Hello,

We sell toys through high-street shops and want a small toy quadcopter with a camera and propeller guards, for children making their first flights indoors or in a calm garden. It is a cheap product and we expect to sell 100,000 a year. On the shelf it should look like the large camera drones that adults fly.

It must fit, fully assembled, in a carton of 350 x 350 x 95 mm inside, and weigh no more than 140 g ready to fly. It runs on a single 3.7 V lithium cell, charged outside the craft on the lead we already supply (two-pin socket, 2 mm pitch). We'd like 0.11 hours of hover, about six and a half minutes, at about 15 W. With the cell down to 3.7 V it should still lift 1.2 times its own weight.

Children will fly it into things. A push of 1 N on a guard must not let it touch the propeller. It should survive a landing on one side at ten times its weight. Standing on the floor, the camera needs at least 8 mm of clearance. A child must be able to change the battery without tools and tell front from back in the air.

It has to work with our 2.4 GHz handset at 40 m in the open. Pictures go on a microSD card that can be taken out.

The maker is a plastic toy factory with a hand assembly line. Their mould tools can have two slides at most, and they don't solder on the line.

Please send us a design we can take to them.

Regards

**Design reasoning**

Mass and flight time pull against each other here, so I start with them. At the 140 g limit each of four rotors carries 0.140 x 9.81 / 4 = 0.34 N. The hover target asks for 15 W x 0.11 h = 1.65 Wh. A 3.7 V, 500 mAh pouch holds 1.85 Wh and weighs 14 g, so that is the cell in the model.

**Large slow propellers, or small fast ones**

The cheapest drive is a 55 mm propeller straight on each motor's shaft. Ideal hover power is T^1.5 / sqrt(2 x density x disc area). For 0.34 N that gives 2.7 W on a 55 mm disc, or 10.6 W for four. The drive would have to turn 71 % of the cell's 15 W into moving air, and cheap brushed motors with small blades come nowhere near that. A 130 mm disc needs 1.1 W each, 4.5 W in all, or 30 %. That is close to what such parts give, so I take 130 mm and accept a gear stage.

Going to 150 mm would save more. But to keep the blades' present clearance over the body, the rotor square must grow by 14 mm as well as the guards by 20 mm. That makes 351 mm, too wide for the carton. The rotors stay on a 168 mm square.

Each drive has a bought 7 x 20 mm coreless motor, 65,000 rpm at 3.7 V, a 9-tooth pinion and a 56-tooth gear of module 0.3. The ratio is 6.22. I estimate hover at 5,000 rpm and 3.7 mN m per rotor, so the motor turns at 31,100 rpm and gives 3.7 / 6.22 = 0.6 mN m. Its constant is about 0.54 mN m per amp, so that takes 1.1 A, and about 1.4 A with losses. At full throttle on 3.7 V I expect 5,800 rpm. Lift goes with speed squared: (5,800 / 5,000)² = 1.35 times the weight.

Motor and rotor sit in one carrier of glass-filled nylon, so a single tool fixes their 9.75 mm centre distance. The rotor's 2.47 mm stainless shaft runs in two sintered bushes 20.3 mm apart between centres. A washer between gear hub and lower bush takes the lift. The gear is acetal and the pinion nylon, both moulded. Two propellers turn each way, with like hands on a diagonal, so their torques cancel.

**A body that weighs little**

A centre pod with four separate arms would mean more joints to assemble by hand. I make the body as two X-shaped shells instead, which meet on a flat seam 48 mm above the floor. Each parts at its rim and draws straight up and down, with no slides.

The shells are PP, 0.8 mm thick, and weigh about 31 g. In ABS I wouldn't go under 0.9 mm at this shop. With its higher density that is (0.9 x 1.05) / (0.8 x 0.90) = 1.3 times the mass, or about 10 g more. Small stiff pieces such as the battery bay, door and camera case are ABS at about 1 mm.

The look asks for a pearl skin and an orange mast on the back. The mast is a dummy. The real aerial is a 31 mm wire inside the shell, a quarter wave at 2.4 GHz.

**Getting the battery out past the camera**

The cell and the camera both want the belly. A drawer at the tail would leave the camera fixed, but its opening in the side of the shell needs a slide, or a wide notch in the rim. A hatch in the belly's floor draws with the mould. So the door is in the belly and the camera hangs from it, on a lead slack enough for the door to swing 100 degrees. Two moulded pins form the hinge and a U-shaped latch at the front holds the door shut. I estimate that the latch lets go at about 3.5 N.

The cell lies on the door between end walls 45.2 mm apart. A 6 mm foam pad, squeezed to 4.1 mm, stops it rattling. Its plug comes out of the hatch on a lead and is parted by hand.

**What meets the wall and the floor**

A full ring around each propeller would need 462 mm of 2.4 mm rail. A flat wall can't reach the side that faces the body, so at first I kept an arc of 106 degrees, as in the model, to save about 1.3 g a guard. Three struts carry it from a half ring on the pod. They are 1.8 mm wide and 3.4 mm deep, deep side upright, because a push on the raised rail bends them in the upright plane. Blade and struts are about 4 mm apart.

Two PP skids hold the craft up, on rubber pads. Ten times 126 g on one skid is 12.4 N, or 6.2 N a leg. The runner lies 12 mm outboard of the leg's top, so the moment is 74 N mm. On a section modulus of about 11.7 mm³ that is 6 MPa. The pads lie 7 mm from the legs along the runner, which adds 3 MPa at most. At 140 g that makes about 10 MPa, still low for PP, which yields at about 30 MPa.

Under each pod a PP foot with three legs surrounds the gear. Its two windows need a slide each, and each propeller's tool needs two as well. That is the limit.

**Wires without solder on the line**

Motors, light boards and the tail harness arrive with their plugs on. Nine plugs go into the top of a flight board of 42 x 45.5 mm. The battery's socket hangs on a lead soldered to the board before it reaches the line, and the camera plugs in from outside, beside the belly. Moulded forks grip the wires along each arm. The front lenses are orange and the rear ones green, to show which way the craft points.

Lenses, light boards and door go into the lower shell first. The battery bay is screwed over the door's pins, then come switch, carriers, flight board and plugs. The upper shell closes the body. Feet and guards follow, then each shaft is pushed up from below and its propeller fixed with a cross screw. Camera, skids and cell are last. A broken propeller is one screw's work. A motor is more work: all four propellers, shafts and feet come off before the shells open.

**Check against the brief**

- Carton: met. It is 317 x 317 mm over the guards and 85 mm to the rails' tips, against 350 x 350 x 95 mm.
- Mass: met only as modelled, at an estimated 126 g. Shells, bay, door, lenses and mast 44.5, motors 14, carriers and feet 10, rotors 12, guards and skids 13, boards and screws 11.5, cell 14, camera 7. That is 15 g over my own budget of 111 g. Full rails make it 126 + 5.2 = 131.2 g, which leaves 8.8 g under the limit for more and deeper struts, the gear covers, the fuses and a larger cell. Whether that is enough is open.
- Power: missed by about 9 % as modelled, and by about a quarter at the 140 g limit. The motors are pulsed, on for about 73 % of the time in hover, so they draw 4 x 1.4 x 0.73 = 4.1 A from the cell. Camera, lights and board add 0.3 A. That makes 4.4 A, and 4.4 x 3.7 = 16.3 W against about 15 W. At 140 g hover takes (140 / 126)^1.5 = 1.17 times the power: 4.1 x 1.17 = 4.8 A for the motors and 5.1 A in all, or 18.9 W. Even 150 mm propellers on a new body would need (4.8 x 130 / 150 + 0.3) x 3.7 = 16.5 W. Can you accept 19 W?
- Hover time: missed. 0.5 Ah / 4.4 A = 0.114 h, but only if the cell is run flat, so there is no real reserve. At 140 g the hover takes 5.1 x 0.11 = 0.56 Ah, so the cell and its bay must grow beyond that, by a reserve still to be chosen.
- Lift at 3.7 V: 1.35 by estimate against 1.2, before the changes below. At 140 g it falls to 1.35 x 126 / 140 = 1.22, and the fuses' resistance takes a little more, so it may be missed. To be tested; if it falls short, the craft needs stronger motors and a battery plug rated for their current.
- Push on a guard: probably missed from below. From the side I expect 1.5 to 2 N before a strut meets a blade, against 1 N. To be tested, also on the rail midway between struts. A push from below has a longer lever: 1 N would bend a single strut up by about 13 mm, and the gap is about 4 mm. The rail spreads the load over three struts, but hardly enough. The struts must be deeper; by how much is still to be worked out.
- Landing on one side: the skid's leg passes on paper. Its screws, the thin shell around them and the camera are to be tested.
- Camera clearance: met as modelled, 10.6 mm against 8 mm. A deeper battery bay may lower the camera by 2.6 mm at most.
- Battery change by a child without tools: to be tested, above all the latch and the plug.
- Charging lead: two pins at 2 mm match; the plug's shape is to be tested with your lead.
- Front from back: the lens colours differ; to be tested in the air, also with children who confuse orange and green.
- Radio at 40 m: to be tested. I still need your handset's protocol.
- First flights indoors or in a calm garden: to be tested, once the firmware that steadies the craft is written.
- microSD: met, through a slot in the camera's side.
- Two slides, no soldering on the line: met.
- Look of a large camera drone: to be tested with your buyers.
- Cost and 100,000 a year: not costed. The maker must price parts, tools and assembly time for that number before release.

The weak spots come from my own trade-offs and stay open. The guards are for drifting into things. At 1 m/s the craft carries 0.063 J, while a guard takes about ½ x 2 N x 4 mm = 0.004 J before it reaches the blade. For faster hits the struts must be stiffer or stand further from the blades. A chair leg can also get in between two guards. So can a child's hand: each rail must run right round its propeller, which adds 4 x 1.3 = 5.2 g and some struts. What carries it on the body's side, so that 1 N doesn't press it into the blades, must still be worked out. Even then a finger can reach the blades from above or below. Unless the toy-safety rules where you sell allow that, the guards need a grille. The gears run open at the bottom, so hair and carpet fibres can get in. A child's hair could be wound up, so each gear needs a cover underneath, fitted after the shaft. The foot's toes close in to 18.4 mm under a mouth of 20.4 mm, so how a cover gets past them and what holds it must still be worked out. On a full cell, full throttle would draw about 8.9 A through a battery plug rated at 9 A, so the firmware's limit must be 8 A, not the 9 A still noted in the model. It must also cut a blocked motor, which would otherwise draw 6.5 A. That firmware is still to be written. Since it can fail, each motor also needs a resettable fuse on the flight board. Its rating is still to be chosen: whether one that carries full throttle trips before a blocked motor scorches the shell is to be tested. The plug's warming at 8 A is to be tested too. Full throttle at 3.7 V takes 4 x 1.4 x 1.35 + 0.3 = 7.9 A. On an estimate that is too close to 8 A to say that only a fuller cell loses lift. The current must be measured. If the limit costs lift there too, the battery needs a plug with a higher rating that still fits your charging lead.

The full rails, the deeper struts, the gear covers, the fuses and the larger cell are not in the model below yet. Its release waits for them, with mass and lift worked out again, and for the firmware and the fuses' rating.

design.py (build123d, millimetres) builds the pieces and their assembly, and ends with product, the parts list, where each made piece names the folder of its shop programs. Its other words: bodies: what moves as one, the first standing still; joins: how the copies of a body hold; joints: a tree, each at 0 in the pose drawn; after: joints that move first; holds_by: the pair that keeps a setting, or hand, or load; lifted: off the floor for this move; stops: copies that meet at the end of a range; couples: gears, screws, belts and cables; cables: drawn only; order: each copy with the way it comes from, and how far; show: about six seconds of the product at work; comes_out: pulls right out; limbs: a latch, tab or flap that bends as part of its piece; yearly: how many are made in a year; spec: the ratings, loads, sizes and flows of such a product; aside: pushed off its place meanwhile; drives: what moves each axis; balances: it walks, flies, swims or balances. Part 1 of 2:

FILE: design.py
"""Toy camera quadcopter: four geared rotors in a moulded X-shaped shell, with guards, skids and a belly camera.

The camera looks to -y. Pieces of an arm or pod are drawn with x pointing outward along the arm, at their height above the floor.
"""
import functools
import math
from bisect import bisect

from build123d import *


# Rotor square
SPAN = 168
ARM = SPAN / math.sqrt(2)
ARMS = {"rear left": 45, "rear right": 135, "front right": 225, "front left": 315}
HAND = {"rear left": -1, "rear right": 1, "front right": -1, "front left": 1}  # 1 turns anticlockwise, seen from above
BLADE_ANGLE = {"rear left": 138, "rear right": 40, "front right": 151, "front left": 47}

# Skin: half width at the seam, and height of back and underside, by the distance from the centre
SEAM = 48
SKIN, WALL, CASE_WALL = 0.8, 0.9, 1  # of the shells, of bay and door, and of the small mouldings
OUTLINE = [(27.5, 27.5), (42, 18), (53.5, 14.5), (67, 12), (87, 10), (96, 10), (107, 11.5), (ARM, 12.6), (2 * ARM - 107, 11.5)]
CREST = [(-20, 71.5), (0, 72.5), (20, 71.5), (39, 68.5), (55, 65.5), (68, 63), (88, 59.6), (98, 58.2), (110, 57.2), (135, 57)]
KEEL = [(-20, 33.8), (0, 33), (20, 33.8), (39, 35.8), (55, 38.8), (68, 41), (88, 42.6), (98, 42.6), (110, 41.8), (135, 41.5)]
FULLNESS = {1: 2.0, -1: 2.5}
STATIONS = (27.5, 30, 33, 37, 42, 48, 55, 63, 71, 79, 87, 94, 101, 107, 113, ARM)
VENTS = [(42, 59.6), (45, 59.3), (48, 59), (51, 58.5), (54, 57.8)]  # place along the arm, height of the slot's top
VENT_W, VENT_SILL, VENT_DRAFT = 1, 51.2, 2.2
BELLY_Z, BELLY_FOOT, BELLY_HEAD, BELLY_R, BELLY_EDGE, BELLY_BLEND = 26.5, (38, 75.6), (46, 76.8), 4, 2, 5
FLOOR_Z, DOOR_Z = BELLY_Z + SKIN, BELLY_Z + WALL

# Tapping screws in cored bosses
SCREW_D, SHORT, LONG, SCREW_HEAD = 1.7, 5, 7, (3.2, 1.4)
PILOT, CLEAR, BOSS_D, HEAD_ROOM = 1.35, 2, 3.8, 3.5
WAIST_SCREW_X, WAIST_JOINT_Z = 31.5, 55
ARM_SCREW, ARM_SCREW_Z = 88.5, 44.2
TABS = [(33, 3.2), (60, 2.8), (78, 2.8)]  # locating tabs: place along the arm, depth of the gusset under it
RIB_AT, RIB_Z = 51.5, 45.5
FORKS = [(RIB_AT, 0), (84.5, 6.4), (93.5, 6.4)]  # pairs of pins that grip the wires and lead them past the arm's screw: along the arm, across it
FORK_PIN, FORK_GAP, FORK_TOP = 1.1, 1.3, SEAM + 2.5

# Pod, from the rotor's axis
DECK_Z, DECK_R, DECK_TAIL, DECK_SLOPE = 60, (6.8, 5.2), -17.5, 15
DECK_VENTS = (-6, -8.5, -11)
LUG_U, LUG_D, LUG_TOP, LUG_SCREW_Z = 14, 4.8, 54, 46.8
POD_SCREWS = [(-4.2, 7), (-4.2, -7)]
FOOT_TOP, CUP_Z, FOOT_Z = 45, 34.5, 17
CUP_R, TOE_R, LEG_T, TOE_H = 11.7, 10.3, 1.1, 2.8
HOUSING_R, HOUSING_TAIL = (7.3, 6.6), (-15, -12.5)  # at the top and at the mouth
WINDOW_ANGLE, WINDOW_W, LEG_BACK = 41, 9.2, -1.3
EAR_D, EAR_T, SPIGOT_D = 4.4, 1, 3.4

# Drive
MODULE, PINION_TEETH, GEAR_TEETH, SHIFT, BACKLASH, DEDENDUM = 0.3, 9, 56, 0.3, 0.08, 1.35
CENTRES = MODULE * (PINION_TEETH + GEAR_TEETH) / 2
MOTOR_D, MOTOR_L, MOTOR_Z, MOTOR_SHAFT_D, MOTOR_SHAFT_L = 7, 20, 38, 1, 5  # 0720 coreless motor
PINION_Z, PINION_W, PINION_BORE = 33.4, 4, 0.95
GEAR_Z, GEAR_W, GEAR_HUB_D, GEAR_HUB_Z, GEAR_GRIP = 34.8, 2, 5, 34.2, 0.04
BUSH_BORE, BUSH_D, BUSH_L = 2.5, 4, 2  # stock sintered bush, 2.5 x 4 x 2
LOWER_BUSH_Z, UPPER_BUSH_Z, WASHER, WASHER_T, END_FLOAT = 38, DECK_Z + 0.3 - BUSH_L, (2.7, 6), 0.5, 0.6
SHAFT_D, SHAFT_TOP, SHAFT_HEAD = 2.47, 68.5, (3.5, 0.8)
SEAT_D, SEAT_TOP = 2.53, 37.2  # the knurled seat of the gear, which is not ground
FLAT_X, FLAT_Z = 0.85, 66  # the flat that clocks and drives the propeller
CARRIER_Z, CARRIER_T, TUBE_D, SLEEVE_D, SLEEVE_TOP = FOOT_TOP + SKIN, 1, 5.4, 8.6, 50
CARRIER_PEGS, CARRIER_PEG_D, MOTOR_BAND, MOTOR_GRIP, BUSH_GRIP, MOTOR_PLAY = (6, -16.5), 1.6, 2, 0.07, 0.04, 0.2

# Propeller: radius, then leading and trailing edge (across, height), and thickness
HUB_D, HUB_Z, HUB_TOP, CROSS_Z, CROSS_SEAT = 5.6, UPPER_BUSH_Z + BUSH_L + END_FLOAT, 72, 63.3, 2.5
HUB_BORE = SHAFT_D - 0.03  # a push fit, which keeps the shaft up while the screw goes in
CROSS_SCREW_D, CROSS_HEAD, CROSS_PILOT, CROSS_HOLE = 1.2, (2.3, 1), 0.95, 1.3
BLADE = [(1.2, (2, 71), (-2, 69.4), 1.6), (16.5, (5.5, 71.2), (-9, 63.9), 1.1), (61, (3.6, 70.8), (-4.4, 68.8), 0.9), (64, (2.4, 70.5), (-3.8, 68.9), 0.85), (64.9, (0.6, 70), (-2.6, 69.2), 0.8)]
BLADE_EDGE, CAMBER = 0.7, 0.05

# Guard
GUARD_Z, GUARD_T, GUARD_RING = 55.7, 3.6, (8.2, 11.4)
GUARD_PEGS, GUARD_PEG_D, GUARD_SCREW_U = [(3, 9.4), (3, -9.4)], 1.8, 10.4
STRUT_Z, STRUT_SECTION, RISER_SECTION, KNEE_R = GUARD_Z + GUARD_T / 2, (1.8, 3.4), (1.6, 2), 4
RAIL_R, RAIL_D, RAIL_BALL = 73.5, 2.4, 3
RAIL = [(0, 71.3), (10, 72.8), (20, 75.8), (30, 75.9), (40, 76.3), (47, 79.3), (53, 83.5)]  # angle from the arm, height
STRUTS = [((11.5, 0), 0, 63), ((4.5, 9), 40, 66.5), ((4.5, -9), -40, 66.5)]  # root, angle at the rail, radius of the knee

# Lights
LENS_FROM, LENS_TO, LENS_W, LENS_SEAT, LENS_T, LENS_PROUD = 54.5, 84, 8.4, 45.2, 1.05, 2
LIGHT_FROM, LIGHT_TO, LIGHT_W, LIGHT_T = 63.5, 91.5, 8, 0.8
LIGHT_PEG_HOLE = 1.5
LIGHT_TOP, LIGHT_PEG, LIGHT_PADS = LENS_SEAT + LENS_T + LIGHT_T, (85, 1.2), [(72, 1.1), (72, -1.1)]

# Skids
SKID_TOP, LEG_X, LEG_Y, LEG_LEAN, RUNNER_X, RUNNER_ARCH = 35.5, 31.5, 34, 3, 43.5, 1.8
SKID_T, SKID_W, SKID_BEND, SKID_TURN = 3.8, 6.2, 4.5, 3.5
SKID_SCREW_X, SKID_PEG_D, SKID_PEG_L, SKID_TAB = 26, 3, 5, (3, 1.2)  # the tab's height, and what is left under the screw's head
PAD_SIZE, PAD_R, PAD_T, PAD_Y, PAD_GRIP, SOLE_Z = (4, 12), 1.7, 2, 27, 0.15, 1
FLUTE = (3.4, 36, 1.3)  # under the runner: width, length and the wall over it

# Antenna
MAST_Y, MAST_D = 18, 4.4
MAST_FOOT, MAST_FLAT, MAST_SEAT = 68.5, (0.4, 2), 1  # the flat's depth and height, and the wall under the foot
DISC_D, DISC_Y, DISC_Z, DISC_T = 30, 28, 76.6, 1.7

# Battery bay, door, flight board and switch
CELL, CELL_Y, CELL_ROOM = (25, 44, 9), -5, 0.6  # a 902542 pouch, 2 mm longer for its protection board, and the room at each end
CELL_LEAD = (-8.5, 34)  # where its lead leaves the rear end: across, height
FOAM, FOAM_R = (20, 24, 6), 2  # squeezed by a third, it presses the cell on the door and the door on its barb
BAY_X, BAY_FROM, BAY_TO, BAY_Z = 13, -28.6, 33, 40.5
BAY_POST, BAY_FRONT_POST, BAY_RIB = (24.5, 10), (22, -26.6), 2  # the front posts stand beside the door's stop
BAY_SCREWS = [(side * x, y) for x, y in (BAY_POST, BAY_FRONT_POST) for side in (1, -1)]
BAY_PEGS, BAY_LUG = [(side * BAY_POST[0], -BAY_POST[1]) for side in (1, -1)], WALL + BAY_RIB
OPENING_X, OPENING_FROM, OPENING_TO = 13.7, -34.8, 32.2
HINGE_Y, HINGE_D, HINGE_X, DOOR_OPEN = 29, 3, 16.4, 100
HINGE_PLAY, LATCH_PLAY, KNUCKLE = 0.1, 0.3, (2.4, 9)  # the door can be pushed in by the latch's play, against the foam
HINGE_Z = FLOOR_Z + HINGE_D / 2 + 0.05
DOOR_RIB_X, DOOR_RIB_FROM, DOOR_RIB_T, LATCH_RIB = 11.4, -11.5, 1.1, 2.6
LATCH_W, LATCH_T, LATCH_TOP, LATCH_LEAN, LATCH_BARB, LATCH_TAB, LATCH_BEND = 15, 1.3, 38.5, 0.8, 0.8, 3, 7.5
LATCH_Y = (OPENING_FROM + 0.25 + LATCH_T / 2, -29.7)  # the outer and the inner leg
BOARD_SIZE, BOARD_Y, BOARD_T, BOARD_Z, BOARD_R = (42, 45.5), 5.75, 0.8, 46, 3
BOARD_TOP = BOARD_Z + BOARD_T
BOARD_SCREWS, BOARD_PEGS, BOARD_HOLE, AERIAL_PAD = [(8, 25), (-8, 25), (-12, -14.2)], [(13, -14.2)], 2.2, (9.4, -15.2)
SWITCH, SWITCH_Y, SWITCH_Z, SWITCH_TRAVEL, SWITCH_TAG, SWITCH_PITCH, KNOB = (8.6, 4, 3.6), 35.2, 46.9, 2, 2.5, 2.5, 1.5

# Connectors: the socket's length, width and height, its depth, the plug's grip, and the pitch
MOTOR_LINK = (7.5, 3.8, 6, 4.5, 2.5, 2.5)  # JST EH, 2 pins
LIGHT_LINK = (4.3, 3.2, 4.2, 3, 1.5, 1.25)  # Molex PicoBlade, 2 pins
TAIL_LINK = (8, 3.2, 4.2, 3, 1.5, 1.25)  # Molex PicoBlade, 5 pins, for switch and camera
CAMERA_LINK = (5.5, 3.2, 5.8, 3, 5.5, 1.25)  # 3 pins, on a lead
CELL_LINK = (6.4, 4.4, 7, 4.5, 6.5, 2)  # BT2.0
MOTOR_SOCKET_AT, LIGHT_SOCKET_AT = (18, 9.7), (18, 2.7)  # in the rear left quarter; the others are its mirror images
TAIL_SOCKET_AT, INLET_AT, CAMERA_SOCKET_AT = (-8.5, 17), (0, 24.5), (-27.5, 18)
CELL_SOCKET_AT, LEAD_BEND = (0, 26, 30.4), 4.2  # it hangs on a lead from the board's inlet, and is tucked in behind the cell with its mouth to +x
CAMERA_SOCKET_RIM = 0.6  # its body is so much wider than the plug, and rests on a ledge in the underside
CAMERA_SOCKET_Z = BAY_Z - 0.1 - CAMERA_LINK[2]

# Camera: each block is width, from, to, corner radius, bottom, top
CAMERA_SPLIT, CAMERA_TOP, CAMERA_NOSE, CAMERA_EYE = 15, 22, -30.5, 3.2
CAMERA_CHEEK, CHEEK_X, BARREL_D, BARREL_Y, CAMERA_LEAD_X = (4.2, -27, -19.5, 1.5, 12, 19.2), 9.7, 5.6, -23.9, -6.5
CAMERA_BLOCKS = [(10.6, CAMERA_NOSE, -19, 1.2, 10.6, 20.2), (21.4, -24.4, -8, 2, 12.4, CAMERA_TOP - 0.6), (28, -14, 14, 2.5, 11.4, CAMERA_TOP)]
CAMERA_SCREWS, CAMERA_SEAT, CAMERA_WALL = [(0, -10), (0, 9)], 18.9, {1: CASE_WALL, -1: 1.2}  # the bottom half takes the knocks
CAMERA_PEGS, CARD, CARD_AT = [(10, 10), (-10, -10)], (15, 11, 1), (-8, -0.3, CAMERA_SPLIT + 0.3)  # microSD
CARD_PUSH = 1.2  # pushed in so far, it is let go and springs out


def lean(degrees, height):
    return abs(height) * math.tan(math.radians(degrees))


def post(spots, d, root, tip, draft=0.8, mode=Mode.ADD):
    """Round posts, or holes, that are d across at the tip and widen toward the root."""
    wide = d / 2 + lean(draft, tip - root)
    with Locations(*[(x, y, (root + tip) / 2) for x, y in spots]):
        if draft:
            Cone(*((wide, d / 2) if tip > root else (d / 2, wide)), abs(tip - root), mode=mode)
        else:
            Cylinder(d / 2, abs(tip - root), mode=mode)


def bore(spots, d, mouth, end, lead=0.0):
    """Straight holes, with a lead-in at the mouth."""
    post(spots, d, mouth, end, 0, Mode.SUBTRACT)
    if lead:
        post(spots, d - 0.2, mouth, mouth + math.copysign(lead + 0.1, end - mouth), 45, Mode.SUBTRACT)


def pilot(spots, mouth, end, mode=Mode.ADD, draft=0.8):
    """The core pins for tapping screws."""
    post(spots, PILOT - 2 * lean(draft, end - mouth), mouth, end, draft, mode)


def peg(spots, d, root, tip, lead=0.3):
    """Straight pegs with a chamfered tip."""
    shoulder = tip - math.copysign(lead, tip - root)
    post(spots, d, root, shoulder, 0)
    post(spots, d - 2 * lead, shoulder, tip, 45)


def outline(at, size, z, r=0.0, turn=0.0):
    """A rectangle at height z, with round corners, or round ends if r is half its width."""
    with BuildSketch(Plane.XY.offset(z)) as sketch:
        with Locations(at):
            if r > min(size) / 2 - 0.001:
                SlotOverall(max(size), min(size), rotation=turn + 90 * (size[1] > size[0]))
            elif r > 0:
                RectangleRounded(*size, r, rotation=turn)
            else:
                Rectangle(*size, rotation=turn)
    return sketch.sketch


def block(at, size, root, tip, draft=0.8, r=0.0, turn=0.0, mode=Mode.ADD):
    """A rib, pad or pocket that has this size at the tip and widens toward the root."""
    more = lean(draft, tip - root)
    foot = outline(at, (size[0] + 2 * more, size[1] + 2 * more), root, r and r + more, turn)
    upright = extrude(foot, abs(tip - root), taper=draft, mode=Mode.PRIVATE)
    add(upright if tip > root else upright.mirror(Plane.XY.offset(root)), mode=mode)


def on_diagonal(shape, way=1):
    """From an arm's own frame onto the rear left diagonal, or back."""
    return shape.rotate(Axis.Z, way * ARMS["rear left"])


def at_pod(spots):
    return [(ARM + u, v) for u, v in spots]


def mirrored(x, y):
    return [(x, y), (-x, y)]


def four(x, y):
    return mirrored(x, y) + mirrored(x, -y)


def curve(table, x):
    """The value at x of a smooth curve through the table's rows."""
    k = min(max(bisect([row[0] for row in table], x) - 1, 0), len(table) - 2)
    (x0, y0), (x1, y1) = table[k], table[k + 1]
    before, after = table[max(k - 1, 0)], table[min(k + 2, len(table) - 1)]
    m0, m1, h = (y1 - before[1]) / (x1 - before[0]), (after[1] - y0) / (after[0] - x0), x1 - x0
    t = (x - x0) / h
    return (1 + 2 * t) * (1 - t) ** 2 * y0 + t * (1 - t) ** 2 * h * m0 + t * t * (3 - 2 * t) * y1 + t * t * (t - 1) * h * m1


def flare(radius):
    """The rim runs on hyperbolas: their constant, length along the arm times half width, at that radius."""
    table = [(math.hypot(a, w), a * w) for a, w in OUTLINE]
    return curve([(0, table[0][1]), (table[0][0] / 2, table[0][1]), *table], radius)


def half_width(a):
    """The arm's half width at the seam, a from the centre."""
    w = 12
    for _ in range(30):
        w = flare(math.hypot(a, w)) / a
    return w


def skin_level(p, side):
    """1 on the skin, less inside it; p lies in an arm's frame. Side 1 is the back, -1 the underside."""
    radius, n = math.hypot(p.X, p.Y), FULLNESS[side]
    return abs(p.X * p.Y / flare(radius)) ** n + abs((p.Z - SEAM) / (curve(CREST if side > 0 else KEEL, radius) - SEAM)) ** n


def skin_z(a, b, side):
    """The skin's height over a point of an arm's frame."""
    left = max(1 - skin_level(Vector(a, b, SEAM), side), 0)
    return SEAM + (curve(CREST if side > 0 else KEEL, math.hypot(a, b)) - SEAM) * left ** (1 / FULLNESS[side])


def skin_section(a, side, inset):
    """A quarter section from the arm's crest to its rim at a; the sections fan out from the waist until they lie square to the arm."""
    w = half_width(a)
    crest, rim = Vector(a - w * w / a * (ARM - a) / (ARM - STATIONS[0]), 0), Vector(a, w)
    plan = [crest + (rim - crest) * math.sin(k * math.pi / 400) for k in range(200)]
    fine = [Vector(p.X, p.Y, skin_z(p.X, p.Y, side)) for p in plan] + [Vector(a, w, SEAM)]
    run = [0]
    for p, q in zip(fine, fine[1:]):
        run.append(run[-1] + (q - p).length)
    points, steps = [], (Vector(0.01 * (a < ARM), 0, 0), Vector(0, 0.01, 0), Vector(0, 0, 0.01))
    for s in (run[-1] * k / 8 for k in range(9)):
        i = min(bisect(run, s) - 1, len(plan) - 1)
        p = fine[i] + (fine[i + 1] - fine[i]) * ((s - run[i]) / (run[i + 1] - run[i]))
        points.append(p - Vector(*(skin_level(p + d, side) - skin_level(p - d, side) for d in steps)).normalized() * inset)
    down = (rim - crest).normalized() * lean(2, 1) - Vector(0, 0, side)
    ways = [(fine[1] - fine[0]).normalized() * (points[1] - points[0]).length, down * (points[-1] - points[-2]).length]
    return Edge.make_spline(points, ways, parameters=list(range(9)), scale=False)


@functools.cache
def skin(side, inset):
    """One arm's quarter of the body, above or below the seam: half of it is lofted, mirrored and closed by a turned end."""
    half = Shell.make_loft([Wire([skin_section(a, side, inset)]) for a in STATIONS]).face()
    waist, last = (half.edges().sort_by(lambda edge: (edge @ 0.5).X)[k] for k in (0, -1))
    crest, rim = sorted((waist @ 0, waist @ 1), key=lambda p: p.X)
    cut = Face(Wire([waist, Edge.make_line(rim, (0, 0, SEAM)), Edge.make_line((0, 0, SEAM), crest)]))
    dome = Shell([half, half.mirror(Plane.XZ), Face.revolve(last, -180, Axis((ARM, 0, 0), (0, 0, 1))), cut, cut.mirror(Plane.XZ)])
    base = Face(Wire([edge for edge in dome.edges() if abs((edge @ 0.5).Z - SEAM) < 0.01]))
    return on_diagonal(Solid(Shell([*dome.faces(), base])).fix())


def whole(quarter):
    """A quarter of a shell with its three mirror images."""
    return [quarter, quarter.mirror(Plane.YZ), quarter.mirror(Plane.XZ), quarter.mirror(Plane.YZ).mirror(Plane.XZ)]


@functools.cache
def upper_body(inset):
    """A quarter of the back, with the raised deck over its motor, less a wall of that thickness."""
    with BuildPart() as deck:
        base = SEAM + 4
        big, small = (r - inset + lean(DECK_SLOPE, DECK_Z - base) for r in DECK_R)
        flank = Vector((big - small) / DECK_TAIL, math.sqrt(1 - ((big - small) / DECK_TAIL) ** 2))
        nose, tail = Vector(ARM, 0), Vector(ARM + DECK_TAIL, 0)
        with BuildSketch(Plane.XY.offset(base)):
            with BuildLine():
                right, left = [(nose + way * big, tail + way * small) for way in (flank, Vector(flank.X, -flank.Y))]
                ThreePointArc(left[0], nose + (big, 0), right[0])
                Line(*right)
                ThreePointArc(right[1], tail - (small, 0), left[1])
                Line(*left)
            make_face()
        extrude(amount=DECK_Z - inset - base, taper=DECK_SLOPE)
        fillet(deck.edges().group_by(Axis.Z)[-1], 1.8 - inset)
    with BuildPart() as body:
        add(skin(1, inset))
        add(on_diagonal(deck.part))
    return body.part


@functools.cache
def lower_body(inset):
    """A quarter of the underside, with the belly and the flat seat for a foot, less a wall of that thickness."""
    with BuildPart() as belly:
        for k, plane, mode in ((0, Plane.XZ, Mode.ADD), (1, Plane.YZ, Mode.INTERSECT)):
            foot, head = BELLY_FOOT[k] / 2 - inset, BELLY_HEAD[k] / 2 - inset
            with BuildSketch(plane):
                Polygon((-foot, BELLY_Z + inset), (foot, BELLY_Z + inset), (head, SEAM - 0.5), (-head, SEAM - 0.5), align=None)
            extrude(amount=ARM, both=True, mode=mode)
        fillet(belly.edges().group_by(Axis.Z)[1], BELLY_R - inset)
        fillet(belly.edges().group_by(Axis.Z)[0], BELLY_EDGE - inset)
        Box(ARM, ARM, ARM, align=Align.MIN, mode=Mode.INTERSECT)
    with BuildPart() as seat:
        r = HOUSING_R[0] + 0.25 + inset
        post([(ARM, 0)], 2 * (CUP_R + 1.5 + inset), FOOT_TOP - 6, FOOT_TOP + inset, 2)
        block((ARM + HOUSING_TAIL[0] / 2, 0), (2 * r - HOUSING_TAIL[0], 2 * r), FOOT_TOP - 6, FOOT_TOP + inset, 2, r)
    with BuildPart() as body:
        add(skin(-1, inset))
        add(on_diagonal(seat.part), mode=Mode.SUBTRACT)
        add(belly.part)
        joint = [e for e in body.edges(Select.LAST) if e.geom_type == GeomType.BSPLINE and 0.5 < (e @ 0.5).X < BELLY_HEAD[0] / 2 and (e @ 0.5).Y > 0.5 and BELLY_Z + 5 < (e @ 0.5).Z < SEAM - 1 and abs((e % 0.5).Z) < 0.8]
        fillet(joint, BELLY_BLEND + inset)
    return body.part


@functools.cache
def vent_slots():
    """Five slots in each flank of an arm, and three over its motor."""
    with BuildPart() as slots:
        for a, top in VENTS:
            b = next(b / 20 for b in range(600) if skin_z(a, b / 20, 1) < top)
            for side in (1, -1):
                block((a, side * (b + 3)), (VENT_W, 6), top + 4, VENT_SILL, VENT_DRAFT)
        for u in DECK_VENTS:
            block((ARM + u, 0), (VENT_W, 6), DECK_Z + 1, DECK_Z - SKIN, 3, VENT_W / 2)
    return on_diagonal(slots.part)


def mast_stem(play):
    """The antenna's stem, or with play its socket; the flat at its foot keeps the disc pointing aft."""
    with BuildPart() as stem:
        post([(0, MAST_Y)], MAST_D - 0.1 + 2 * play, DISC_Z, MAST_FOOT)
        block((0, MAST_Y + MAST_D / 2 - MAST_FLAT[0] + play + 1), (MAST_D, 2), MAST_FOOT, MAST_FOOT + MAST_FLAT[1] - 3 * play, mode=Mode.SUBTRACT)
    return stem.part


def make_upper_shell():
    with BuildPart() as sockets:
        post(at_pod(GUARD_PEGS), BOSS_D, SEAM + 1, GUARD_Z, 1)
        post(at_pod([(GUARD_SCREW_U, 0)]), BOSS_D - 0.2, SEAM + 1, GUARD_Z, 1)
        post(at_pod([(LUG_U, 0)]), LUG_D - 0.2, SEAM, LUG_TOP, 1)
    with BuildPart() as bosses:
        post(at_pod(POD_SCREWS), BOSS_D - 0.2, DECK_Z, CARRIER_Z + CARRIER_T)
        post([(ARM_SCREW, 0)], 2 * SCREW_D, DECK_Z + 2, LIGHT_TOP, 0.6)
        block((ARM - CENTRES, 0), (SKIN, 5), DECK_Z, MOTOR_Z + MOTOR_L + MOTOR_PLAY)  # it keeps the motor down in its sleeve
        add(on_diagonal(upper_body(SKIN / 2), -1) + Solid.make_box(2 * ARM, 40, 5, Plane((0, -20, SEAM - 4))), mode=Mode.INTERSECT)
    with BuildPart() as holes:
        post([(ARM, 0)], TUBE_D + 0.5, DECK_Z + 1, DECK_Z - SKIN, 0)
        post(at_pod(GUARD_PEGS), GUARD_PEG_D + 0.15, GUARD_Z, SEAM + 1)
        pilot(at_pod([(GUARD_SCREW_U, 0)]), GUARD_Z, SEAM + 1)
        pilot(at_pod([(LUG_U, 0)]), SEAM, LUG_TOP - SKIN)
        pilot(at_pod(POD_SCREWS), CARRIER_Z + CARRIER_T, skin_z(*at_pod(POD_SCREWS)[0], 1) - 1.5 * SKIN)
        pilot([(ARM_SCREW, 0)], LIGHT_TOP, skin_z(ARM_SCREW, 0, 1) - SKIN - 0.15, draft=0.6)
    with BuildPart() as waist:
        post([(WAIST_SCREW_X, 0)], 2 * SCREW_D, DISC_Z, WAIST_JOINT_Z, 0.6)
        outer = (WAIST_SCREW_X + PILOT / 2) / math.sqrt(2)
        pilot([(WAIST_SCREW_X, 0)], WAIST_JOINT_Z, skin_z(outer, outer, 1) - 1.5 * SKIN, Mode.SUBTRACT, 0.6)
        add(upper_body(SKIN / 2), mode=Mode.INTERSECT)
    with BuildPart() as quarter:
        add(upper_body(0))
        add(on_diagonal(sockets.part))
        add(upper_body(SKIN), mode=Mode.SUBTRACT)
        add([on_diagonal(bosses.part), waist.part])
        add([vent_slots(), on_diagonal(holes.part)], mode=Mode.SUBTRACT)
    with BuildPart() as tail:  # a pin that holds the switch down, and half of the antenna's boss
        post([(2.5, SWITCH_Y - 1)], 1.4, DISC_Z, SWITCH_Z + SWITCH[2] / 2 + 0.2)
        post([(0, MAST_Y)], MAST_D + 2 * CASE_WALL, DISC_Z, MAST_FOOT - MAST_SEAT)
        add(upper_body(SKIN / 2), mode=Mode.INTERSECT)
    with BuildPart() as shell:
        add(whole(quarter.part))
        add([tail.part, tail.part.mirror(Plane.YZ)])
        add(mast_stem(0.1), mode=Mode.SUBTRACT)
        bore([(0, MAST_Y)], CLEAR, MAST_FOOT, MAST_FOOT - MAST_SEAT)
    return shell.part


def lens_window(more, root, tip, draft=1.0):
    block(((LENS_FROM + LENS_TO) / 2, 0), (LENS_TO - LENS_FROM + 2 * more, LENS_W + 2 * more), root, tip, draft, LENS_W / 2 + more)


def lens_scallop():
    """Between their ends, the lens and its well are cut down to just above the arm's floor."""
    fore, aft = LENS_FROM + LENS_W / 2 + 1, LENS_TO - LENS_W / 2 - 1
    with BuildPart() as scallop:
        with BuildSketch(Plane.XZ):
            Polygon(*[(a, skin_z(a, LENS_W / 2 + 1.5, -1) + SKIN + 0.6) for a in (fore + 1, aft - 0.5)], (aft, SEAM), (fore, SEAM), align=None)
        extrude(amount=LENS_W / 2 + 1.5, both=True)
    return scallop.part


@functools.cache
def lower_openings():
    """What is cored into a quarter of the lower shell from outside: the lens's window, the screws' counterbores and the skid's sockets."""
    with BuildPart() as arm:
        lens_window(0.15, KEEL[1][1] + 4, LENS_SEAT)
        post([(ARM_SCREW, 0)], HEAD_ROOM, KEEL[1][1] + 4, ARM_SCREW_Z, 1)
        post(at_pod([(LUG_U, 0)]), HEAD_ROOM - 0.1, FOOT_TOP - 1, LUG_SCREW_Z, 1)
    with BuildPart() as openings:
        add(on_diagonal(arm.part))
        post([(WAIST_SCREW_X, 0)], HEAD_ROOM, BELLY_Z + 6, WAIST_JOINT_Z - 1)
        post([(LEG_X, LEG_Y)], SKID_PEG_D + 0.1, SKID_TOP - 1, SKID_TOP + SKID_PEG_L + 0.3, 0)
        post([(SKID_SCREW_X, LEG_Y)], PILOT, SKID_TOP - 1, SKID_TOP + SKID_PEG_L + 0.3, 0)
    return openings.part


def switch_notch():
    block((0, SWITCH_Y + 3.5), (KNOB + SWITCH_TRAVEL + 1, 4), SEAM + 1, SWITCH_Z - KNOB / 2 - 0.3, 3)


def camera_pocket(more, root, tip):
    """The room for the camera's socket, beside the belly, or more than it."""
    block(CAMERA_SOCKET_AT, [size + 2 * (CAMERA_SOCKET_RIM + 0.1 + more) for size in CAMERA_LINK[:2]], root, tip, r=max(more, 0), turn=90)


def make_lower_shell():
    under = KEEL[0][1] - 2
    with BuildPart() as arm:
        lens_window(1.05, under, LENS_SEAT)
        add(lens_scallop(), mode=Mode.SUBTRACT)
        post([(ARM_SCREW, 0)], HEAD_ROOM + 2 * SKIN, under, LENS_SEAT, 1)
        block((ARM_SCREW - 3, 0), (2, 2), under, LENS_SEAT)
        block((RIB_AT, 0), (0.8, 2 * half_width(RIB_AT)), under, RIB_Z)
        post([(a, b + side * (FORK_GAP + FORK_PIN) / 2) for a, b in FORKS for side in (1, -1)], FORK_PIN, under, FORK_TOP, 0.6)
        for a, depth in TABS:
            rim, ahead = Vector(a, half_width(a)), Vector(a + 0.1, half_width(a + 0.1))
            inward = (ahead - rim).normalized().rotate(Axis.Z, -90)
            gusset, tab, turn = rim + inward * depth / 2, rim + inward * (SKIN + 0.95), math.degrees(math.atan2(inward.Y, inward.X))
            for side in (1, -1):
                block((gusset.X, side * gusset.Y), (depth, 0.8), BELLY_Z, SEAM - 0.2, turn=side * turn)
                block((tab.X, side * tab.Y), (1.2, 0.7), SEAM - 0.2, SEAM + 1.3, 0, turn=side * turn)
    with BuildPart() as inside:
        add(on_diagonal(arm.part))
        post([(WAIST_SCREW_X, 0)], HEAD_ROOM + 2 * SKIN, under, WAIST_JOINT_Z + 0.8)
        post([(LEG_X, LEG_Y)], SKID_PEG_D + 2 * SKIN, under, SKID_TOP + SKID_PEG_L + 0.3)
        post([(SKID_SCREW_X, LEG_Y)], BOSS_D - 0.4, under, SKID_TOP + SKID_PEG_L + 0.3)
        post([BAY_POST], BOSS_D - 0.2, under, BAY_Z)
        add(lower_body(SKIN / 2) + Solid.make_box(ARM, ARM, 10, Plane((0, 0, SEAM - 0.1))), mode=Mode.INTERSECT)
    with BuildPart() as front_post:
        post([BAY_FRONT_POST], BOSS_D - 0.2, under, BAY_Z)
        add(lower_body(SKIN / 2).mirror(Plane.XZ), mode=Mode.INTERSECT)
    with BuildPart() as lug:
        post(at_pod([(LUG_U, 0)]), LUG_D - 0.1, SEAM, FOOT_TOP + 0.1, 1)
    with BuildPart() as pegs:
        peg(at_pod([(u, 0) for u in CARRIER_PEGS]), CARRIER_PEG_D, CARRIER_Z, CARRIER_Z + CARRIER_T + 0.8)
    with BuildPart() as holes:
        post([(ARM_SCREW, 0), *at_pod([(LUG_U, 0)])], CLEAR, ARM_SCREW_Z, SEAM + 1, 0)
        post(at_pod(POD_SCREWS), SPIGOT_D + 0.2, FOOT_TOP - 1, CARRIER_Z + 1, 0)
        block((ARM - CENTRES / 2, 0), (CENTRES + SLEEVE_D + 0.8, SLEEVE_D + 0.8), FOOT_TOP - 1, CARRIER_Z + 1, 0, SLEEVE_D / 2 + 0.4)
    with BuildPart() as quarter:
        add(lower_body(0))
        add(on_diagonal(lug.part))
        block(((LEG_X + SKID_SCREW_X) / 2, LEG_Y), (LEG_X - SKID_SCREW_X + SKID_W - 0.4, SKID_W - 0.4), SKID_TOP + 4, SKID_TOP, 5, SKID_W / 2 - 0.2)
        add(lower_body(SKIN), mode=Mode.SUBTRACT)
        add([inside.part, on_diagonal(pegs.part)])
        add([lower_openings(), on_diagonal(holes.part)], mode=Mode.SUBTRACT)
        bore([(WAIST_SCREW_X, 0)], CLEAR, WAIST_JOINT_Z - 1, WAIST_JOINT_Z)
        post([(WAIST_SCREW_X, 0)], BOSS_D, WAIST_JOINT_Z + 1, WAIST_JOINT_Z, 8, Mode.SUBTRACT)
    with BuildPart() as cradles:
        peg(BAY_PEGS, CARRIER_PEG_D, BAY_Z, BAY_Z + 2)
        for x, y in four(HINGE_X - 1, HINGE_D / 2 + HINGE_PLAY + 0.5):
            block((x, HINGE_Y + y), (2.2, 1), FLOOR_Z, HINGE_Z + 1, 0)
        for end in (CAMERA_SOCKET_Z - SKIN, BAY_Z - 1.5):
            camera_pocket(SKIN + 0.1, CAMERA_SOCKET_Z + 1, end)
    with BuildPart() as hatch:
        block((0, (OPENING_FROM + OPENING_TO) / 2), (2 * OPENING_X, OPENING_TO - OPENING_FROM), BELLY_Z - 1, FLOOR_Z + 1, 0, 1)
        post(BAY_SCREWS, PILOT, BAY_Z, BAY_Z - 4.7, 0)
        switch_notch()
        camera_pocket(0, BAY_Z, CAMERA_SOCKET_Z)
        block(CAMERA_SOCKET_AT, [size + 0.5 for size in CAMERA_LINK[:2]], CAMERA_SOCKET_Z - 2, CAMERA_SOCKET_Z, 3, turn=90)
    with BuildPart() as shell:
        add([*whole(quarter.part), cradles.part, front_post.part, front_post.part.mirror(Plane.YZ)])
        add(hatch.part, mode=Mode.SUBTRACT)
    return shell.part


def cup_radius(z):
    return TOE_R + (CUP_R - TOE_R) * (z - FOOT_Z) / (FOOT_TOP - FOOT_Z)


def foot_body(inset, leg):
    """The gear cup with the motor's housing and the full cone of the legs, less their walls."""
    with BuildPart() as body:
        with BuildSketch(Plane.XZ):
            Polygon((0, FOOT_Z), (TOE_R - leg, FOOT_Z), (cup_radius(CUP_Z) - inset, CUP_Z), (CUP_R - inset, FOOT_TOP), (0, FOOT_TOP), align=None)
        revolve(axis=Axis.Z)
        rows = zip(HOUSING_R, HOUSING_TAIL, (FOOT_TOP, CUP_Z))
        loft([outline((tail / 2, 0), (2 * (r - inset) - tail, 2 * (r - inset)), z, r - inset) for r, tail, z in rows], ruled=True)
    return body.part


def foot_windows():
    """The two windows between the legs; they open at right angles to each other."""
    windows = []
    for angle in (WINDOW_ANGLE, -WINDOW_ANGLE):
        way, middle = Vector(1, 0, 0).rotate(Axis.Z, math.copysign(45, angle)), Vector(CUP_R - 1, 0, (CUP_Z + FOOT_Z + TOE_H) / 2).rotate(Axis.Z, angle)
        with BuildPart() as window:
            with BuildSketch(Plane(middle - way * 5, x_dir=way.rotate(Axis.Z, 90), z_dir=way)):
                RectangleRounded(WINDOW_W, CUP_Z - FOOT_Z - TOE_H - 0.4, 1.4)
            extrude(amount=24, taper=-1)
        windows.append(window.part)
    return windows


def foot_ears(root, tip, draft):
    """Columns under the two screw ears."""
    with BuildPart() as columns:
        for u, v in POD_SCREWS:
            block((u, v + math.copysign(2, v)), (EAR_D, EAR_D + 4), root, tip, draft, EAR_D / 2)
    return columns.part


def make_pod_foot():
    with BuildPart() as ears:
        add(foot_ears(CUP_Z, FOOT_TOP, 3))
        add(foot_body(WALL / 2, LEG_T / 2), mode=Mode.INTERSECT)
        post([(0, 0)], 2 * (cup_radius(CUP_Z) - CASE_WALL) - 0.3, CUP_Z, FOOT_TOP - EAR_T, mode=Mode.SUBTRACT)
    with BuildPart() as foot:
        add(foot_body(0, 0))
        add(foot_body(CASE_WALL, LEG_T), mode=Mode.SUBTRACT)
        with BuildSketch(Plane.XZ) as open_back:
            Polygon((-30, FOOT_Z), (LEG_BACK + 2.5, FOOT_Z), (LEG_BACK + 0.8, FOOT_Z + 1.5), (LEG_BACK, CUP_Z - 2), (LEG_BACK - 1.5, CUP_Z), (-30, CUP_Z), align=None)
        extrude(open_back.sketch, CUP_R + 1, both=True, mode=Mode.SUBTRACT)
        add(foot_windows(), mode=Mode.SUBTRACT)
        add(ears.part)
        peg(POD_SCREWS, SPIGOT_D, FOOT_TOP, CARRIER_Z - 0.05, 0.2)
        bore(POD_SCREWS, CLEAR, FOOT_TOP + 1, FOOT_TOP - EAR_T)
    return foot.part


def make_carrier():
    axis, motor, middle = [(0, 0)], [(-CENTRES, 0)], CARRIER_Z + CARRIER_T / 2
    bottom, top = LOWER_BUSH_Z + 0.2, UPPER_BUSH_Z + BUSH_L - 0.2
    with BuildPart() as relief:  # the can is gripped by a band at its foot and by three ribs above it
        post(motor, MOTOR_D - MOTOR_GRIP, SLEEVE_TOP, MOTOR_Z + MOTOR_BAND)
        for angle in (0, 120, 240):
            at = Vector(MOTOR_D / 2, 0).rotate(Axis.Z, angle)
            block((at.X - CENTRES, at.Y), (2, 0.8), SLEEVE_TOP, MOTOR_Z, 0, turn=angle, mode=Mode.SUBTRACT)
    with BuildPart() as carrier:
        with BuildSketch(Plane.XY.offset(CARRIER_Z)):
            SlotCenterPoint((sum(CARRIER_PEGS) / 2, 0), (CARRIER_PEGS[0], 0), BOSS_D)
            SlotCenterPoint((POD_SCREWS[0][0], 0), POD_SCREWS[0], EAR_D)
        extrude(amount=CARRIER_T)
        for tube, sleeve, web in ((top, SLEEVE_TOP, SLEEVE_TOP - 0.5), (bottom, MOTOR_Z - 0.7, bottom + 2)):
            post(axis, TUBE_D + 0.4 - 2 * lean(0.8, tube - middle), middle, tube)
            post(motor, SLEEVE_D + 0.2 - 2 * lean(0.8, sleeve - middle), middle, sleeve)
            block((-CENTRES / 2, 0), (CENTRES / 2, 1 - 2 * lean(0.8, web - middle)), middle, web)
        for mouth, seat in ((top, UPPER_BUSH_Z), (bottom, LOWER_BUSH_Z + BUSH_L)):
            bore(axis, BUSH_D - BUSH_GRIP, mouth, seat, 0.2)
            post(axis, 3.1, seat, (UPPER_BUSH_Z + LOWER_BUSH_Z + BUSH_L) / 2, mode=Mode.SUBTRACT)
        bore(motor, MOTOR_D - MOTOR_GRIP, SLEEVE_TOP, MOTOR_Z, 0.3)
        add(relief.part, mode=Mode.SUBTRACT)
        bore(motor, 4.4, MOTOR_Z, MOTOR_Z - 1)
        bore(POD_SCREWS, CLEAR, CARRIER_Z, CARRIER_Z + CARRIER_T)
        bore([(u, 0) for u in CARRIER_PEGS], CARRIER_PEG_D + 0.35, CARRIER_Z, CARRIER_Z + CARRIER_T)
    return carrier.part


def teeth(count, shift, thinner, z):
    """The outline of an involute spur gear of 20 degrees, with a tooth on +x."""
    pressure, pitch = math.radians(20), MODULE * count / 2
    base, root, tip = pitch * math.cos(pressure), pitch - MODULE * (DEDENDUM - shift), pitch + MODULE * (1 + shift)
    involute = lambda angle: math.tan(angle) - angle
    thick = MODULE * (math.pi / 2 + 2 * shift * math.tan(pressure)) - thinner
    half = lambda r: thick / (2 * pitch) + involute(pressure) - involute(math.acos(min(base / r, 1)))
    spot = lambda r, angle: (r * math.cos(angle), r * math.sin(angle), z)
    start = max(base, root)
    flank = (start, start + 0.4 * (tip - start), tip)
    edges = []
    for centre in (2 * math.pi * k / count for k in range(count)):
        for side in (-1, 1):
            edges.append(Edge.make_three_point_arc(*[spot(r, centre + side * half(r)) for r in flank]))
            if start > root:
                edges.append(Edge.make_line(spot(root, centre + side * half(root)), spot(start, centre + side * half(start))))
        edges.append(Edge.make_line(spot(tip, centre - half(tip)), spot(tip, centre + half(tip))))
        edges.append(Edge.make_line(spot(root, centre + half(root)), spot(root, centre + 2 * math.pi / count - half(root))))
    return Face(Wire(edges))


def make_main_gear():
    hub_top, web = LOWER_BUSH_Z - WASHER_T, 0.9
    with BuildPart() as gear:
        post([(0, 0)], 15, GEAR_Z, GEAR_Z + GEAR_W, 0)
        for face, way in ((GEAR_Z, 1), (GEAR_Z + GEAR_W, -1)):
            post([(0, 0)], 13.8, face, face + way * (GEAR_W - web) / 2, 5, Mode.SUBTRACT)
        post([(0, 0)], GEAR_HUB_D, GEAR_HUB_Z, hub_top, 0)
        with BuildSketch(Plane.XY.offset(GEAR_Z)):
            with PolarLocations(4.6, 6):
                Circle(1.3)
        extrude(amount=GEAR_W, mode=Mode.SUBTRACT)
        bore([(0, 0)], SEAT_D - GEAR_GRIP, GEAR_HUB_Z, hub_top, 0.3)
        extrude(teeth(GEAR_TEETH, -SHIFT, BACKLASH, GEAR_Z).make_holes([Wire.make_circle(7.2, Plane.XY.offset(GEAR_Z))]), GEAR_W, dir=(0, 0, 1))
    return gear.part


def make_pinion():
    with BuildPart() as pinion:
        extrude(teeth(PINION_TEETH, SHIFT, 0, PINION_Z), PINION_W, dir=(0, 0, 1))
        bore([(0, 0)], PINION_BORE, PINION_Z + PINION_W, PINION_Z, 0.15)
    return pinion.part


def make_rotor_shaft():
    with BuildPart() as shaft:
        post([(0, 0)], SHAFT_HEAD[0], GEAR_HUB_Z - SHAFT_HEAD[1], GEAR_HUB_Z, 0)
        fillet(shaft.edges().sort_by(Axis.Z)[0], 0.3)
        post([(0, 0)], SEAT_D, GEAR_HUB_Z, SEAT_TOP, 0)
        peg([(0, 0)], SHAFT_D, SEAT_TOP, SHAFT_TOP)
        block((FLAT_X + 1, 0), (2, SHAFT_D), FLAT_Z, SHAFT_TOP, 0, mode=Mode.SUBTRACT)
        with Locations((0, 0, CROSS_Z)):
            Cylinder(CROSS_HOLE / 2, HUB_D, rotation=(90, 0, 0), mode=Mode.SUBTRACT)
    return shaft.part


def camber_line(row, hand):
    """Leading edge, crown and trailing edge of a blade's section, as (y, z)."""
    lead, trail = Vector(*row[1]), Vector(*row[2])
    crown = (lead + trail) / 2 + Vector(0, CAMBER * (lead - trail).length * (row[0] > HUB_D))
    return [Vector(hand * p.X, p.Y) for p in (lead, crown, trail)]


def propeller(hand):
    sections = []
    for row in BLADE:
        line, thick = camber_line(row, hand), (BLADE_EDGE, row[3], BLADE_EDGE)
        back, face = ([p + Vector(0, side * t / 2) for p, t in zip(line, thick)] for side in (1, -1))
        with BuildSketch(Plane.YZ.offset(row[0])) as section:
            with BuildLine():
                Spline(*back)
                Line(back[2], face[2])
                Spline(*face[::-1])
                Line(face[0], back[0])
            make_face()
        sections.append(section.sketch)
    with BuildPart() as blade:
        loft(sections, ruled=True)
    with BuildPart() as socket:  # the shaft bottoms in it, and its flat brings the cross holes in line
        post([(0, 0)], HUB_BORE, HUB_Z, SHAFT_TOP, 0)
        post([(0, 0)], HUB_BORE - 0.2, HUB_Z, HUB_Z + 0.4, 45)
        block((FLAT_X + 1.02, 0), (2, SHAFT_D), FLAT_Z + 0.3, SHAFT_TOP, 0, mode=Mode.SUBTRACT)
    with BuildPart() as rotor:
        post([(0, 0)], HUB_D - 0.2, HUB_TOP - 3, HUB_Z, math.degrees(math.atan(0.1 / (HUB_TOP - 3 - HUB_Z))))
        post([(0, 0)], HUB_D, HUB_TOP - 3, HUB_TOP, 0)
        add([blade.part, blade.part.mirror(Plane.YZ).mirror(Plane.XZ)])
        add(socket.part, mode=Mode.SUBTRACT)
        block((0, CROSS_SEAT + 1), (HUB_D, 2), HUB_Z, CROSS_Z + 1.5, 0, mode=Mode.SUBTRACT)
        with Locations((0, 0, CROSS_Z)):
            Cylinder(CROSS_PILOT / 2, HUB_D + 1, rotation=(90, 0, 0), mode=Mode.SUBTRACT)
    return rotor.part


def make_propeller_ccw():
    return propeller(1)


def make_propeller_cw():
    return propeller(-1)


def rail_point(angle):
    height = curve([(-RAIL[1][0], RAIL[1][1]), *RAIL], abs(angle))
    return Vector(RAIL_R, 0, height).rotate(Axis.Z, angle)


def strut_points(root, angle, knee):
    """Root, knee and top of a strut, which lie in one upright plane."""
    start, top = Vector(*root, STRUT_Z), rail_point(angle)
    way = Vector(top.X - start.X, top.Y - start.Y).normalized()
    return start, Vector(top.X, top.Y, STRUT_Z) - way * (RAIL_R - knee), top


def strut_section(at, way, across, size):
    with BuildSketch(Plane(at, x_dir=across.cross(way), z_dir=way)) as section:
        Ellipse(size[1] / 2, size[0] / 2)
    return section.sketch


def make_guard():
    with BuildPart() as guard:
        with BuildSketch(Plane.XY.offset(GUARD_Z)):
            end = math.degrees(math.atan2(GUARD_PEGS[0][1], GUARD_PEGS[0][0]))
            with BuildLine() as ring:
                CenterArc((0, 0), sum(GUARD_RING) / 2, -end - 2, 2 * end + 4)
            SlotArc(ring.wire(), GUARD_RING[1] - GUARD_RING[0])
            with Locations((GUARD_SCREW_U, 0)):
                Circle(EAR_D / 2)
        extrude(amount=GUARD_T)
        with BuildLine() as rail:
            Spline(*[rail_point(RAIL[-1][0] * k / 12) for k in range(-12, 13)])
        with BuildSketch(Plane(rail.line @ 0, z_dir=rail.line % 0)):
            Circle(RAIL_D / 2)
        sweep(path=rail.line)
        with Locations(rail.line @ 0, rail.line @ 1):
            Sphere(RAIL_BALL / 2)
        for strut in STRUTS:
            root, knee, top = strut_points(*strut)
            way, rise = (knee - root).normalized(), (top - knee).normalized()
            across, heel = way.cross(Vector(0, 0, 1)), knee + rise * KNEE_R
            with BuildLine() as path:
                FilletPolyline(root, knee, heel, radius=KNEE_R)
            sweep(strut_section(root, way, across, STRUT_SECTION), path.line)
            loft([strut_section(heel, rise, across, STRUT_SECTION), strut_section(top, rise, across, RISER_SECTION)])
        peg(GUARD_PEGS, GUARD_PEG_D, GUARD_Z, GUARD_Z - 3)
        bore([(GUARD_SCREW_U, 0)], CLEAR, GUARD_Z, GUARD_Z + GUARD_T)
    return guard.part


def skid_path():
    """The middle line of a skid, from the top of a leg to the middle of the runner: down, out, forward and over the arch."""
    z = SOLE_Z + SKID_T / 2
    with BuildLine() as path:
        knee = (LEG_X + lean(LEG_LEAN, SKID_TOP - z), LEG_Y, z)
        leg = FilletPolyline((LEG_X - lean(LEG_LEAN, 1), LEG_Y, SKID_TOP + 1), knee, (RUNNER_X - SKID_TURN, LEG_Y, z), radius=SKID_BEND)
        turn = TangentArc(leg @ 1, (RUNNER_X, LEG_Y - SKID_TURN, z), tangent=(1, 0, 0))
        sole = Line(turn @ 1, (RUNNER_X, PAD_Y - PAD_SIZE[1] / 2, z))
        rise = TangentArc(sole @ 1, (RUNNER_X, (sole @ 1).Y / 2, z + RUNNER_ARCH / 2), tangent=(0, -1, 0))
        TangentArc(rise @ 1, (RUNNER_X, 0, z + RUNNER_ARCH), tangent=rise % 1)
    return path.wire()


def make_skid():
    path = skid_path()
    with BuildPart() as skid:
        with BuildSketch(Plane((RUNNER_X, 0, SOLE_Z + SKID_T / 2 + RUNNER_ARCH), x_dir=(1, 0, 0), z_dir=(0, 1, 0))) as section:
            flat = SKID_W / 2 - 0.7
            Polygon((SKID_W / 2, 0), (flat, SKID_T / 2), (-flat, SKID_T / 2), (-SKID_W / 2, 0), (-flat, -SKID_T / 2), (flat, -SKID_T / 2), align=None)
            fillet(section.vertices().filter_by(lambda v: abs(v.Y) > 0.1), 1)
        sweep(path=path)  # the leg leans out 3 degrees to leave the mould
        split(bisect_by=Plane.XY.offset(SKID_TOP), keep=Keep.BOTTOM)
        with BuildSketch(Plane.XY.offset(SKID_TOP - SKID_TAB[0])):
            with Locations((SKID_SCREW_X, LEG_Y)):
                Circle(SKID_W / 2 - 0.4)
                Rectangle(LEG_X - SKID_SCREW_X, SKID_W - 0.8, align=(Align.MIN, Align.CENTER))
        extrude(amount=SKID_TAB[0])
        peg([(LEG_X, LEG_Y)], SKID_PEG_D - 0.1, SKID_TOP, SKID_TOP + SKID_PEG_L)
        bore([(SKID_SCREW_X, LEG_Y)], HEAD_ROOM, SKID_TOP - SKID_TAB[0], SKID_TOP - SKID_TAB[1])
        bore([(SKID_SCREW_X, LEG_Y)], CLEAR, SKID_TOP - SKID_TAB[1], SKID_TOP)
        block((RUNNER_X, PAD_Y), [size - 2 * PAD_GRIP for size in PAD_SIZE], 0, PAD_T, 0, PAD_R - PAD_GRIP, mode=Mode.SUBTRACT)
        block((RUNNER_X, 0), FLUTE[:2], 0, SOLE_Z + SKID_T - FLUTE[2], 1, 1, mode=Mode.SUBTRACT)
        mirror(about=Plane.XZ)
    return skid.part


def make_skid_pad():
    with BuildPart() as pad:
        block((0, 0), PAD_SIZE, 0, PAD_T, 0, PAD_R)
    return pad.part


def make_antenna():
    with BuildPart() as antenna:
        with BuildSketch(Plane.YZ.shift_origin((0, DISC_Y, DISC_Z))):
            with BuildLine():
                Polyline((0, DISC_T), (0, 0), (DISC_D / 2, 0), (DISC_D / 2 - 0.05, 1))
                TangentArc((0, DISC_T), (DISC_D / 2 - 0.05, 1), tangent=(1, 0))
            make_face()
        revolve(axis=Axis((0, DISC_Y, 0), (0, 0, 1)))
        add(mast_stem(0))
        chamfer(antenna.faces().sort_by(Axis.Z)[0].edges(), 0.3)
        pilot([(0, MAST_Y)], MAST_FOOT, DISC_Z, Mode.SUBTRACT)
    return antenna.part


def lens_body(inset):
    """The lens's boat-shaped bulge, whose keel follows the arm's underside."""
    with BuildPart() as body:
        lens_window(-inset - 0.15, LENS_SEAT + LENS_T * bool(inset), KEEL[1][1] + 2)
        fore, aft = (Vector(a, 0, skin_z(a, 0, -1) - LENS_PROUD + inset) for a in (LENS_FROM + 3, LENS_TO - 3))
        split(bisect_by=Plane(fore, z_dir=(aft - fore).cross(Vector(0, 1, 0))))
        fillet(body.faces().sort_by(Axis.Z)[0].edges(), 1.8 - inset)
    return body.part

def make_arm_lens():
    with BuildPart() as lens:
        add(lens_body(0))
        lens_window(0.9, LENS_SEAT, LENS_SEAT + LENS_T, 0)
        block(((LENS_TO + ARM_SCREW) / 2 - 1, 0), (ARM_SCREW - LENS_TO + 2 + LIGHT_W - 1, LIGHT_W - 0.4), LENS_SEAT, LENS_SEAT + LENS_T, 0, 2)
        add([lens_body(LENS_T), lens_scallop()], mode=Mode.SUBTRACT)
        peg([LIGHT_PEG], 1.2, LENS_SEAT + LENS_T, LIGHT_TOP + 0.4, 0.2)
        bore([(ARM_SCREW, 0)], CLEAR, LENS_SEAT, LENS_SEAT + LENS_T)
    return lens.part


def make_battery_bay():
    top, rim, tip = BAY_Z + WALL, DOOR_Z + LATCH_PLAY, DOOR_Z + 1.5
    ends = [CELL_Y + side * (CELL[1] / 2 + CELL_ROOM) for side in (-1, 1)]
    posts = (ends[0], CELL_Y - 8, CELL_Y + 8, ends[1])
    (keeper_x, keeper_y), keeper = CAMERA_SOCKET_AT, CAMERA_LINK[0] + 2 * CAMERA_SOCKET_RIM
    with BuildPart() as bay:
        with BuildSketch(Plane.XY.offset(BAY_Z)):
            with Locations((0, (BAY_FROM + BAY_TO) / 2)):
                Rectangle(2 * BAY_X + 2.6, BAY_TO - BAY_FROM + 0.4)
            with Locations((0, SWITCH_Y - 2)):
                Rectangle(SWITCH[0] + 3.2, 7)
            for x, y in BAY_SCREWS + BAY_PEGS:
                SlotCenterPoint(((x + math.copysign(BAY_X, x)) / 2, y), (x, y), EAR_D)
            with Locations(*BOARD_SCREWS, *BOARD_PEGS):
                Circle(BOSS_D / 2 + 0.2)
            with Locations(((keeper_x - BAY_X) / 2, keeper_y)):  # an arm with a fork, which keeps the camera's socket in its pocket
                Rectangle(-keeper_x - BAY_X, 3)
            with Locations((keeper_x + 1, keeper_y)):
                RectangleRounded(6.4, keeper + 0.6, 1)
            with Locations((keeper_x + 3, (keeper_y + BAY_SCREWS[1][1]) / 2)):
                Rectangle(2.4, keeper_y - BAY_SCREWS[1][1])
            with Locations((keeper_x - 2, keeper_y)):
                RectangleRounded(5.6, 3.8, 0.5, mode=Mode.SUBTRACT)
            for y, width in ((CELL_Y - FOAM[1] / 2 - 4.6, 8), (BAY_POST[1] + 3.4, 4.4)):
                with Locations((0, y)):
                    RectangleRounded(2 * BAY_X - 7.6, width, 1.5, mode=Mode.SUBTRACT)
            with Locations(INLET_AT):  # the battery's socket is threaded through on its lead
                Rectangle(CELL_LINK[1] + 0.6, CELL_LINK[0] + 0.6, mode=Mode.SUBTRACT)
        extrude(amount=WALL)
        for side in (1, -1):
            block((side * (BAY_X + 0.5), (BAY_FROM + BAY_TO) / 2), (0.8, BAY_TO - BAY_FROM - 0.4), BAY_Z, rim)
            for y0, y1 in zip(posts, posts[1:]):
                block((side * (BAY_X + 0.5), (y0 + y1) / 2), (3, y1 - y0 - 6), rim - 1, BAY_Z - 4, 10, mode=Mode.SUBTRACT)
            block((side * (BAY_X + 0.5), HINGE_Y), (3, HINGE_D + 2 * HINGE_PLAY), rim, HINGE_Z + HINGE_D / 2 + 2 * HINGE_PLAY, 0, mode=Mode.SUBTRACT)
        for side, y in zip((-1, 1), ends):  # end walls over the cell's whole width, with a lead-in
            slope = lean(0.6, BAY_Z - tip)
            with BuildSketch(Plane.YZ):
                corners = [(-slope, BAY_Z), (0, tip + 0.5), (0.4, tip), (WALL, tip), (WALL + slope, BAY_Z)]
                Polygon(*[(y + side * out, z) for out, z in corners[::side]], align=None)
            extrude(amount=BAY_X + 0.5, both=True)
        block((CELL_LEAD[0], ends[1]), (3.6, 3), tip - 1, CELL_LEAD[1] + 2, 3, mode=Mode.SUBTRACT)
        for x, y in (BAY_POST, BAY_FRONT_POST):  # cross ribs from screw to screw
            block((0, y), (2 * x, WALL), top, top + BAY_RIB)
        block((keeper_x + 11.5, keeper_y), (20, WALL), top, top + BAY_RIB)
        block((-BAY_POST[0], (keeper_y + BAY_POST[1]) / 2), (WALL, keeper_y - BAY_POST[1]), top, top + BAY_RIB)
        post(BAY_SCREWS, BOSS_D, top, BAY_Z + BAY_LUG)
        post(BOARD_SCREWS, BOSS_D - 0.2, top, BOARD_Z)
        post(BOARD_PEGS, BOSS_D - 0.6, top, BOARD_Z)
        peg(BOARD_PEGS, BOARD_HOLE - 0.3, BOARD_Z, BOARD_TOP + 0.6)
        pilot(BOARD_SCREWS, BOARD_Z, BOARD_Z - 4.8, Mode.SUBTRACT)
        bore(BAY_SCREWS, CLEAR, BAY_Z + BAY_LUG, BAY_Z)
        bore(BAY_PEGS, CARRIER_PEG_D + 0.3, top, BAY_Z)
        for side in (1, -1):
            cheek = side * (SWITCH[0] / 2 + 0.75)
            block((cheek, SWITCH_Y - 0.9), (1.1, SWITCH[1] + 0.2), top, SWITCH_Z + 1)
            block((cheek - side * 0.55, SWITCH_Y - SWITCH[1] / 2 - 0.6), (2.2, 0.8), top, SWITCH_Z + 1)
        block((0, SWITCH_Y), (SWITCH[0] + 1, 0.9), top, SWITCH_Z - SWITCH[2] / 2)
    return bay.part


def make_battery_pad():
    """Self-adhesive soft foam, drawn at its free thickness."""
    with BuildPart() as pad:
        block((0, 0), FOAM[:2], 0, FOAM[2], 0, FOAM_R)
    return pad.part


def latch_room():
    """The hollow of the door's U-shaped latch, as (y, z)."""
    outer, inner = LATCH_Y
    return [(outer + LATCH_T / 2, BELLY_Z - LATCH_TAB - 1), (inner - LATCH_T / 2, BELLY_Z - LATCH_TAB - 1), (inner - LATCH_T / 2 - 0.6, LATCH_TOP - LATCH_T), (outer + LATCH_T / 2 + LATCH_LEAN, LATCH_TOP - LATCH_T)]
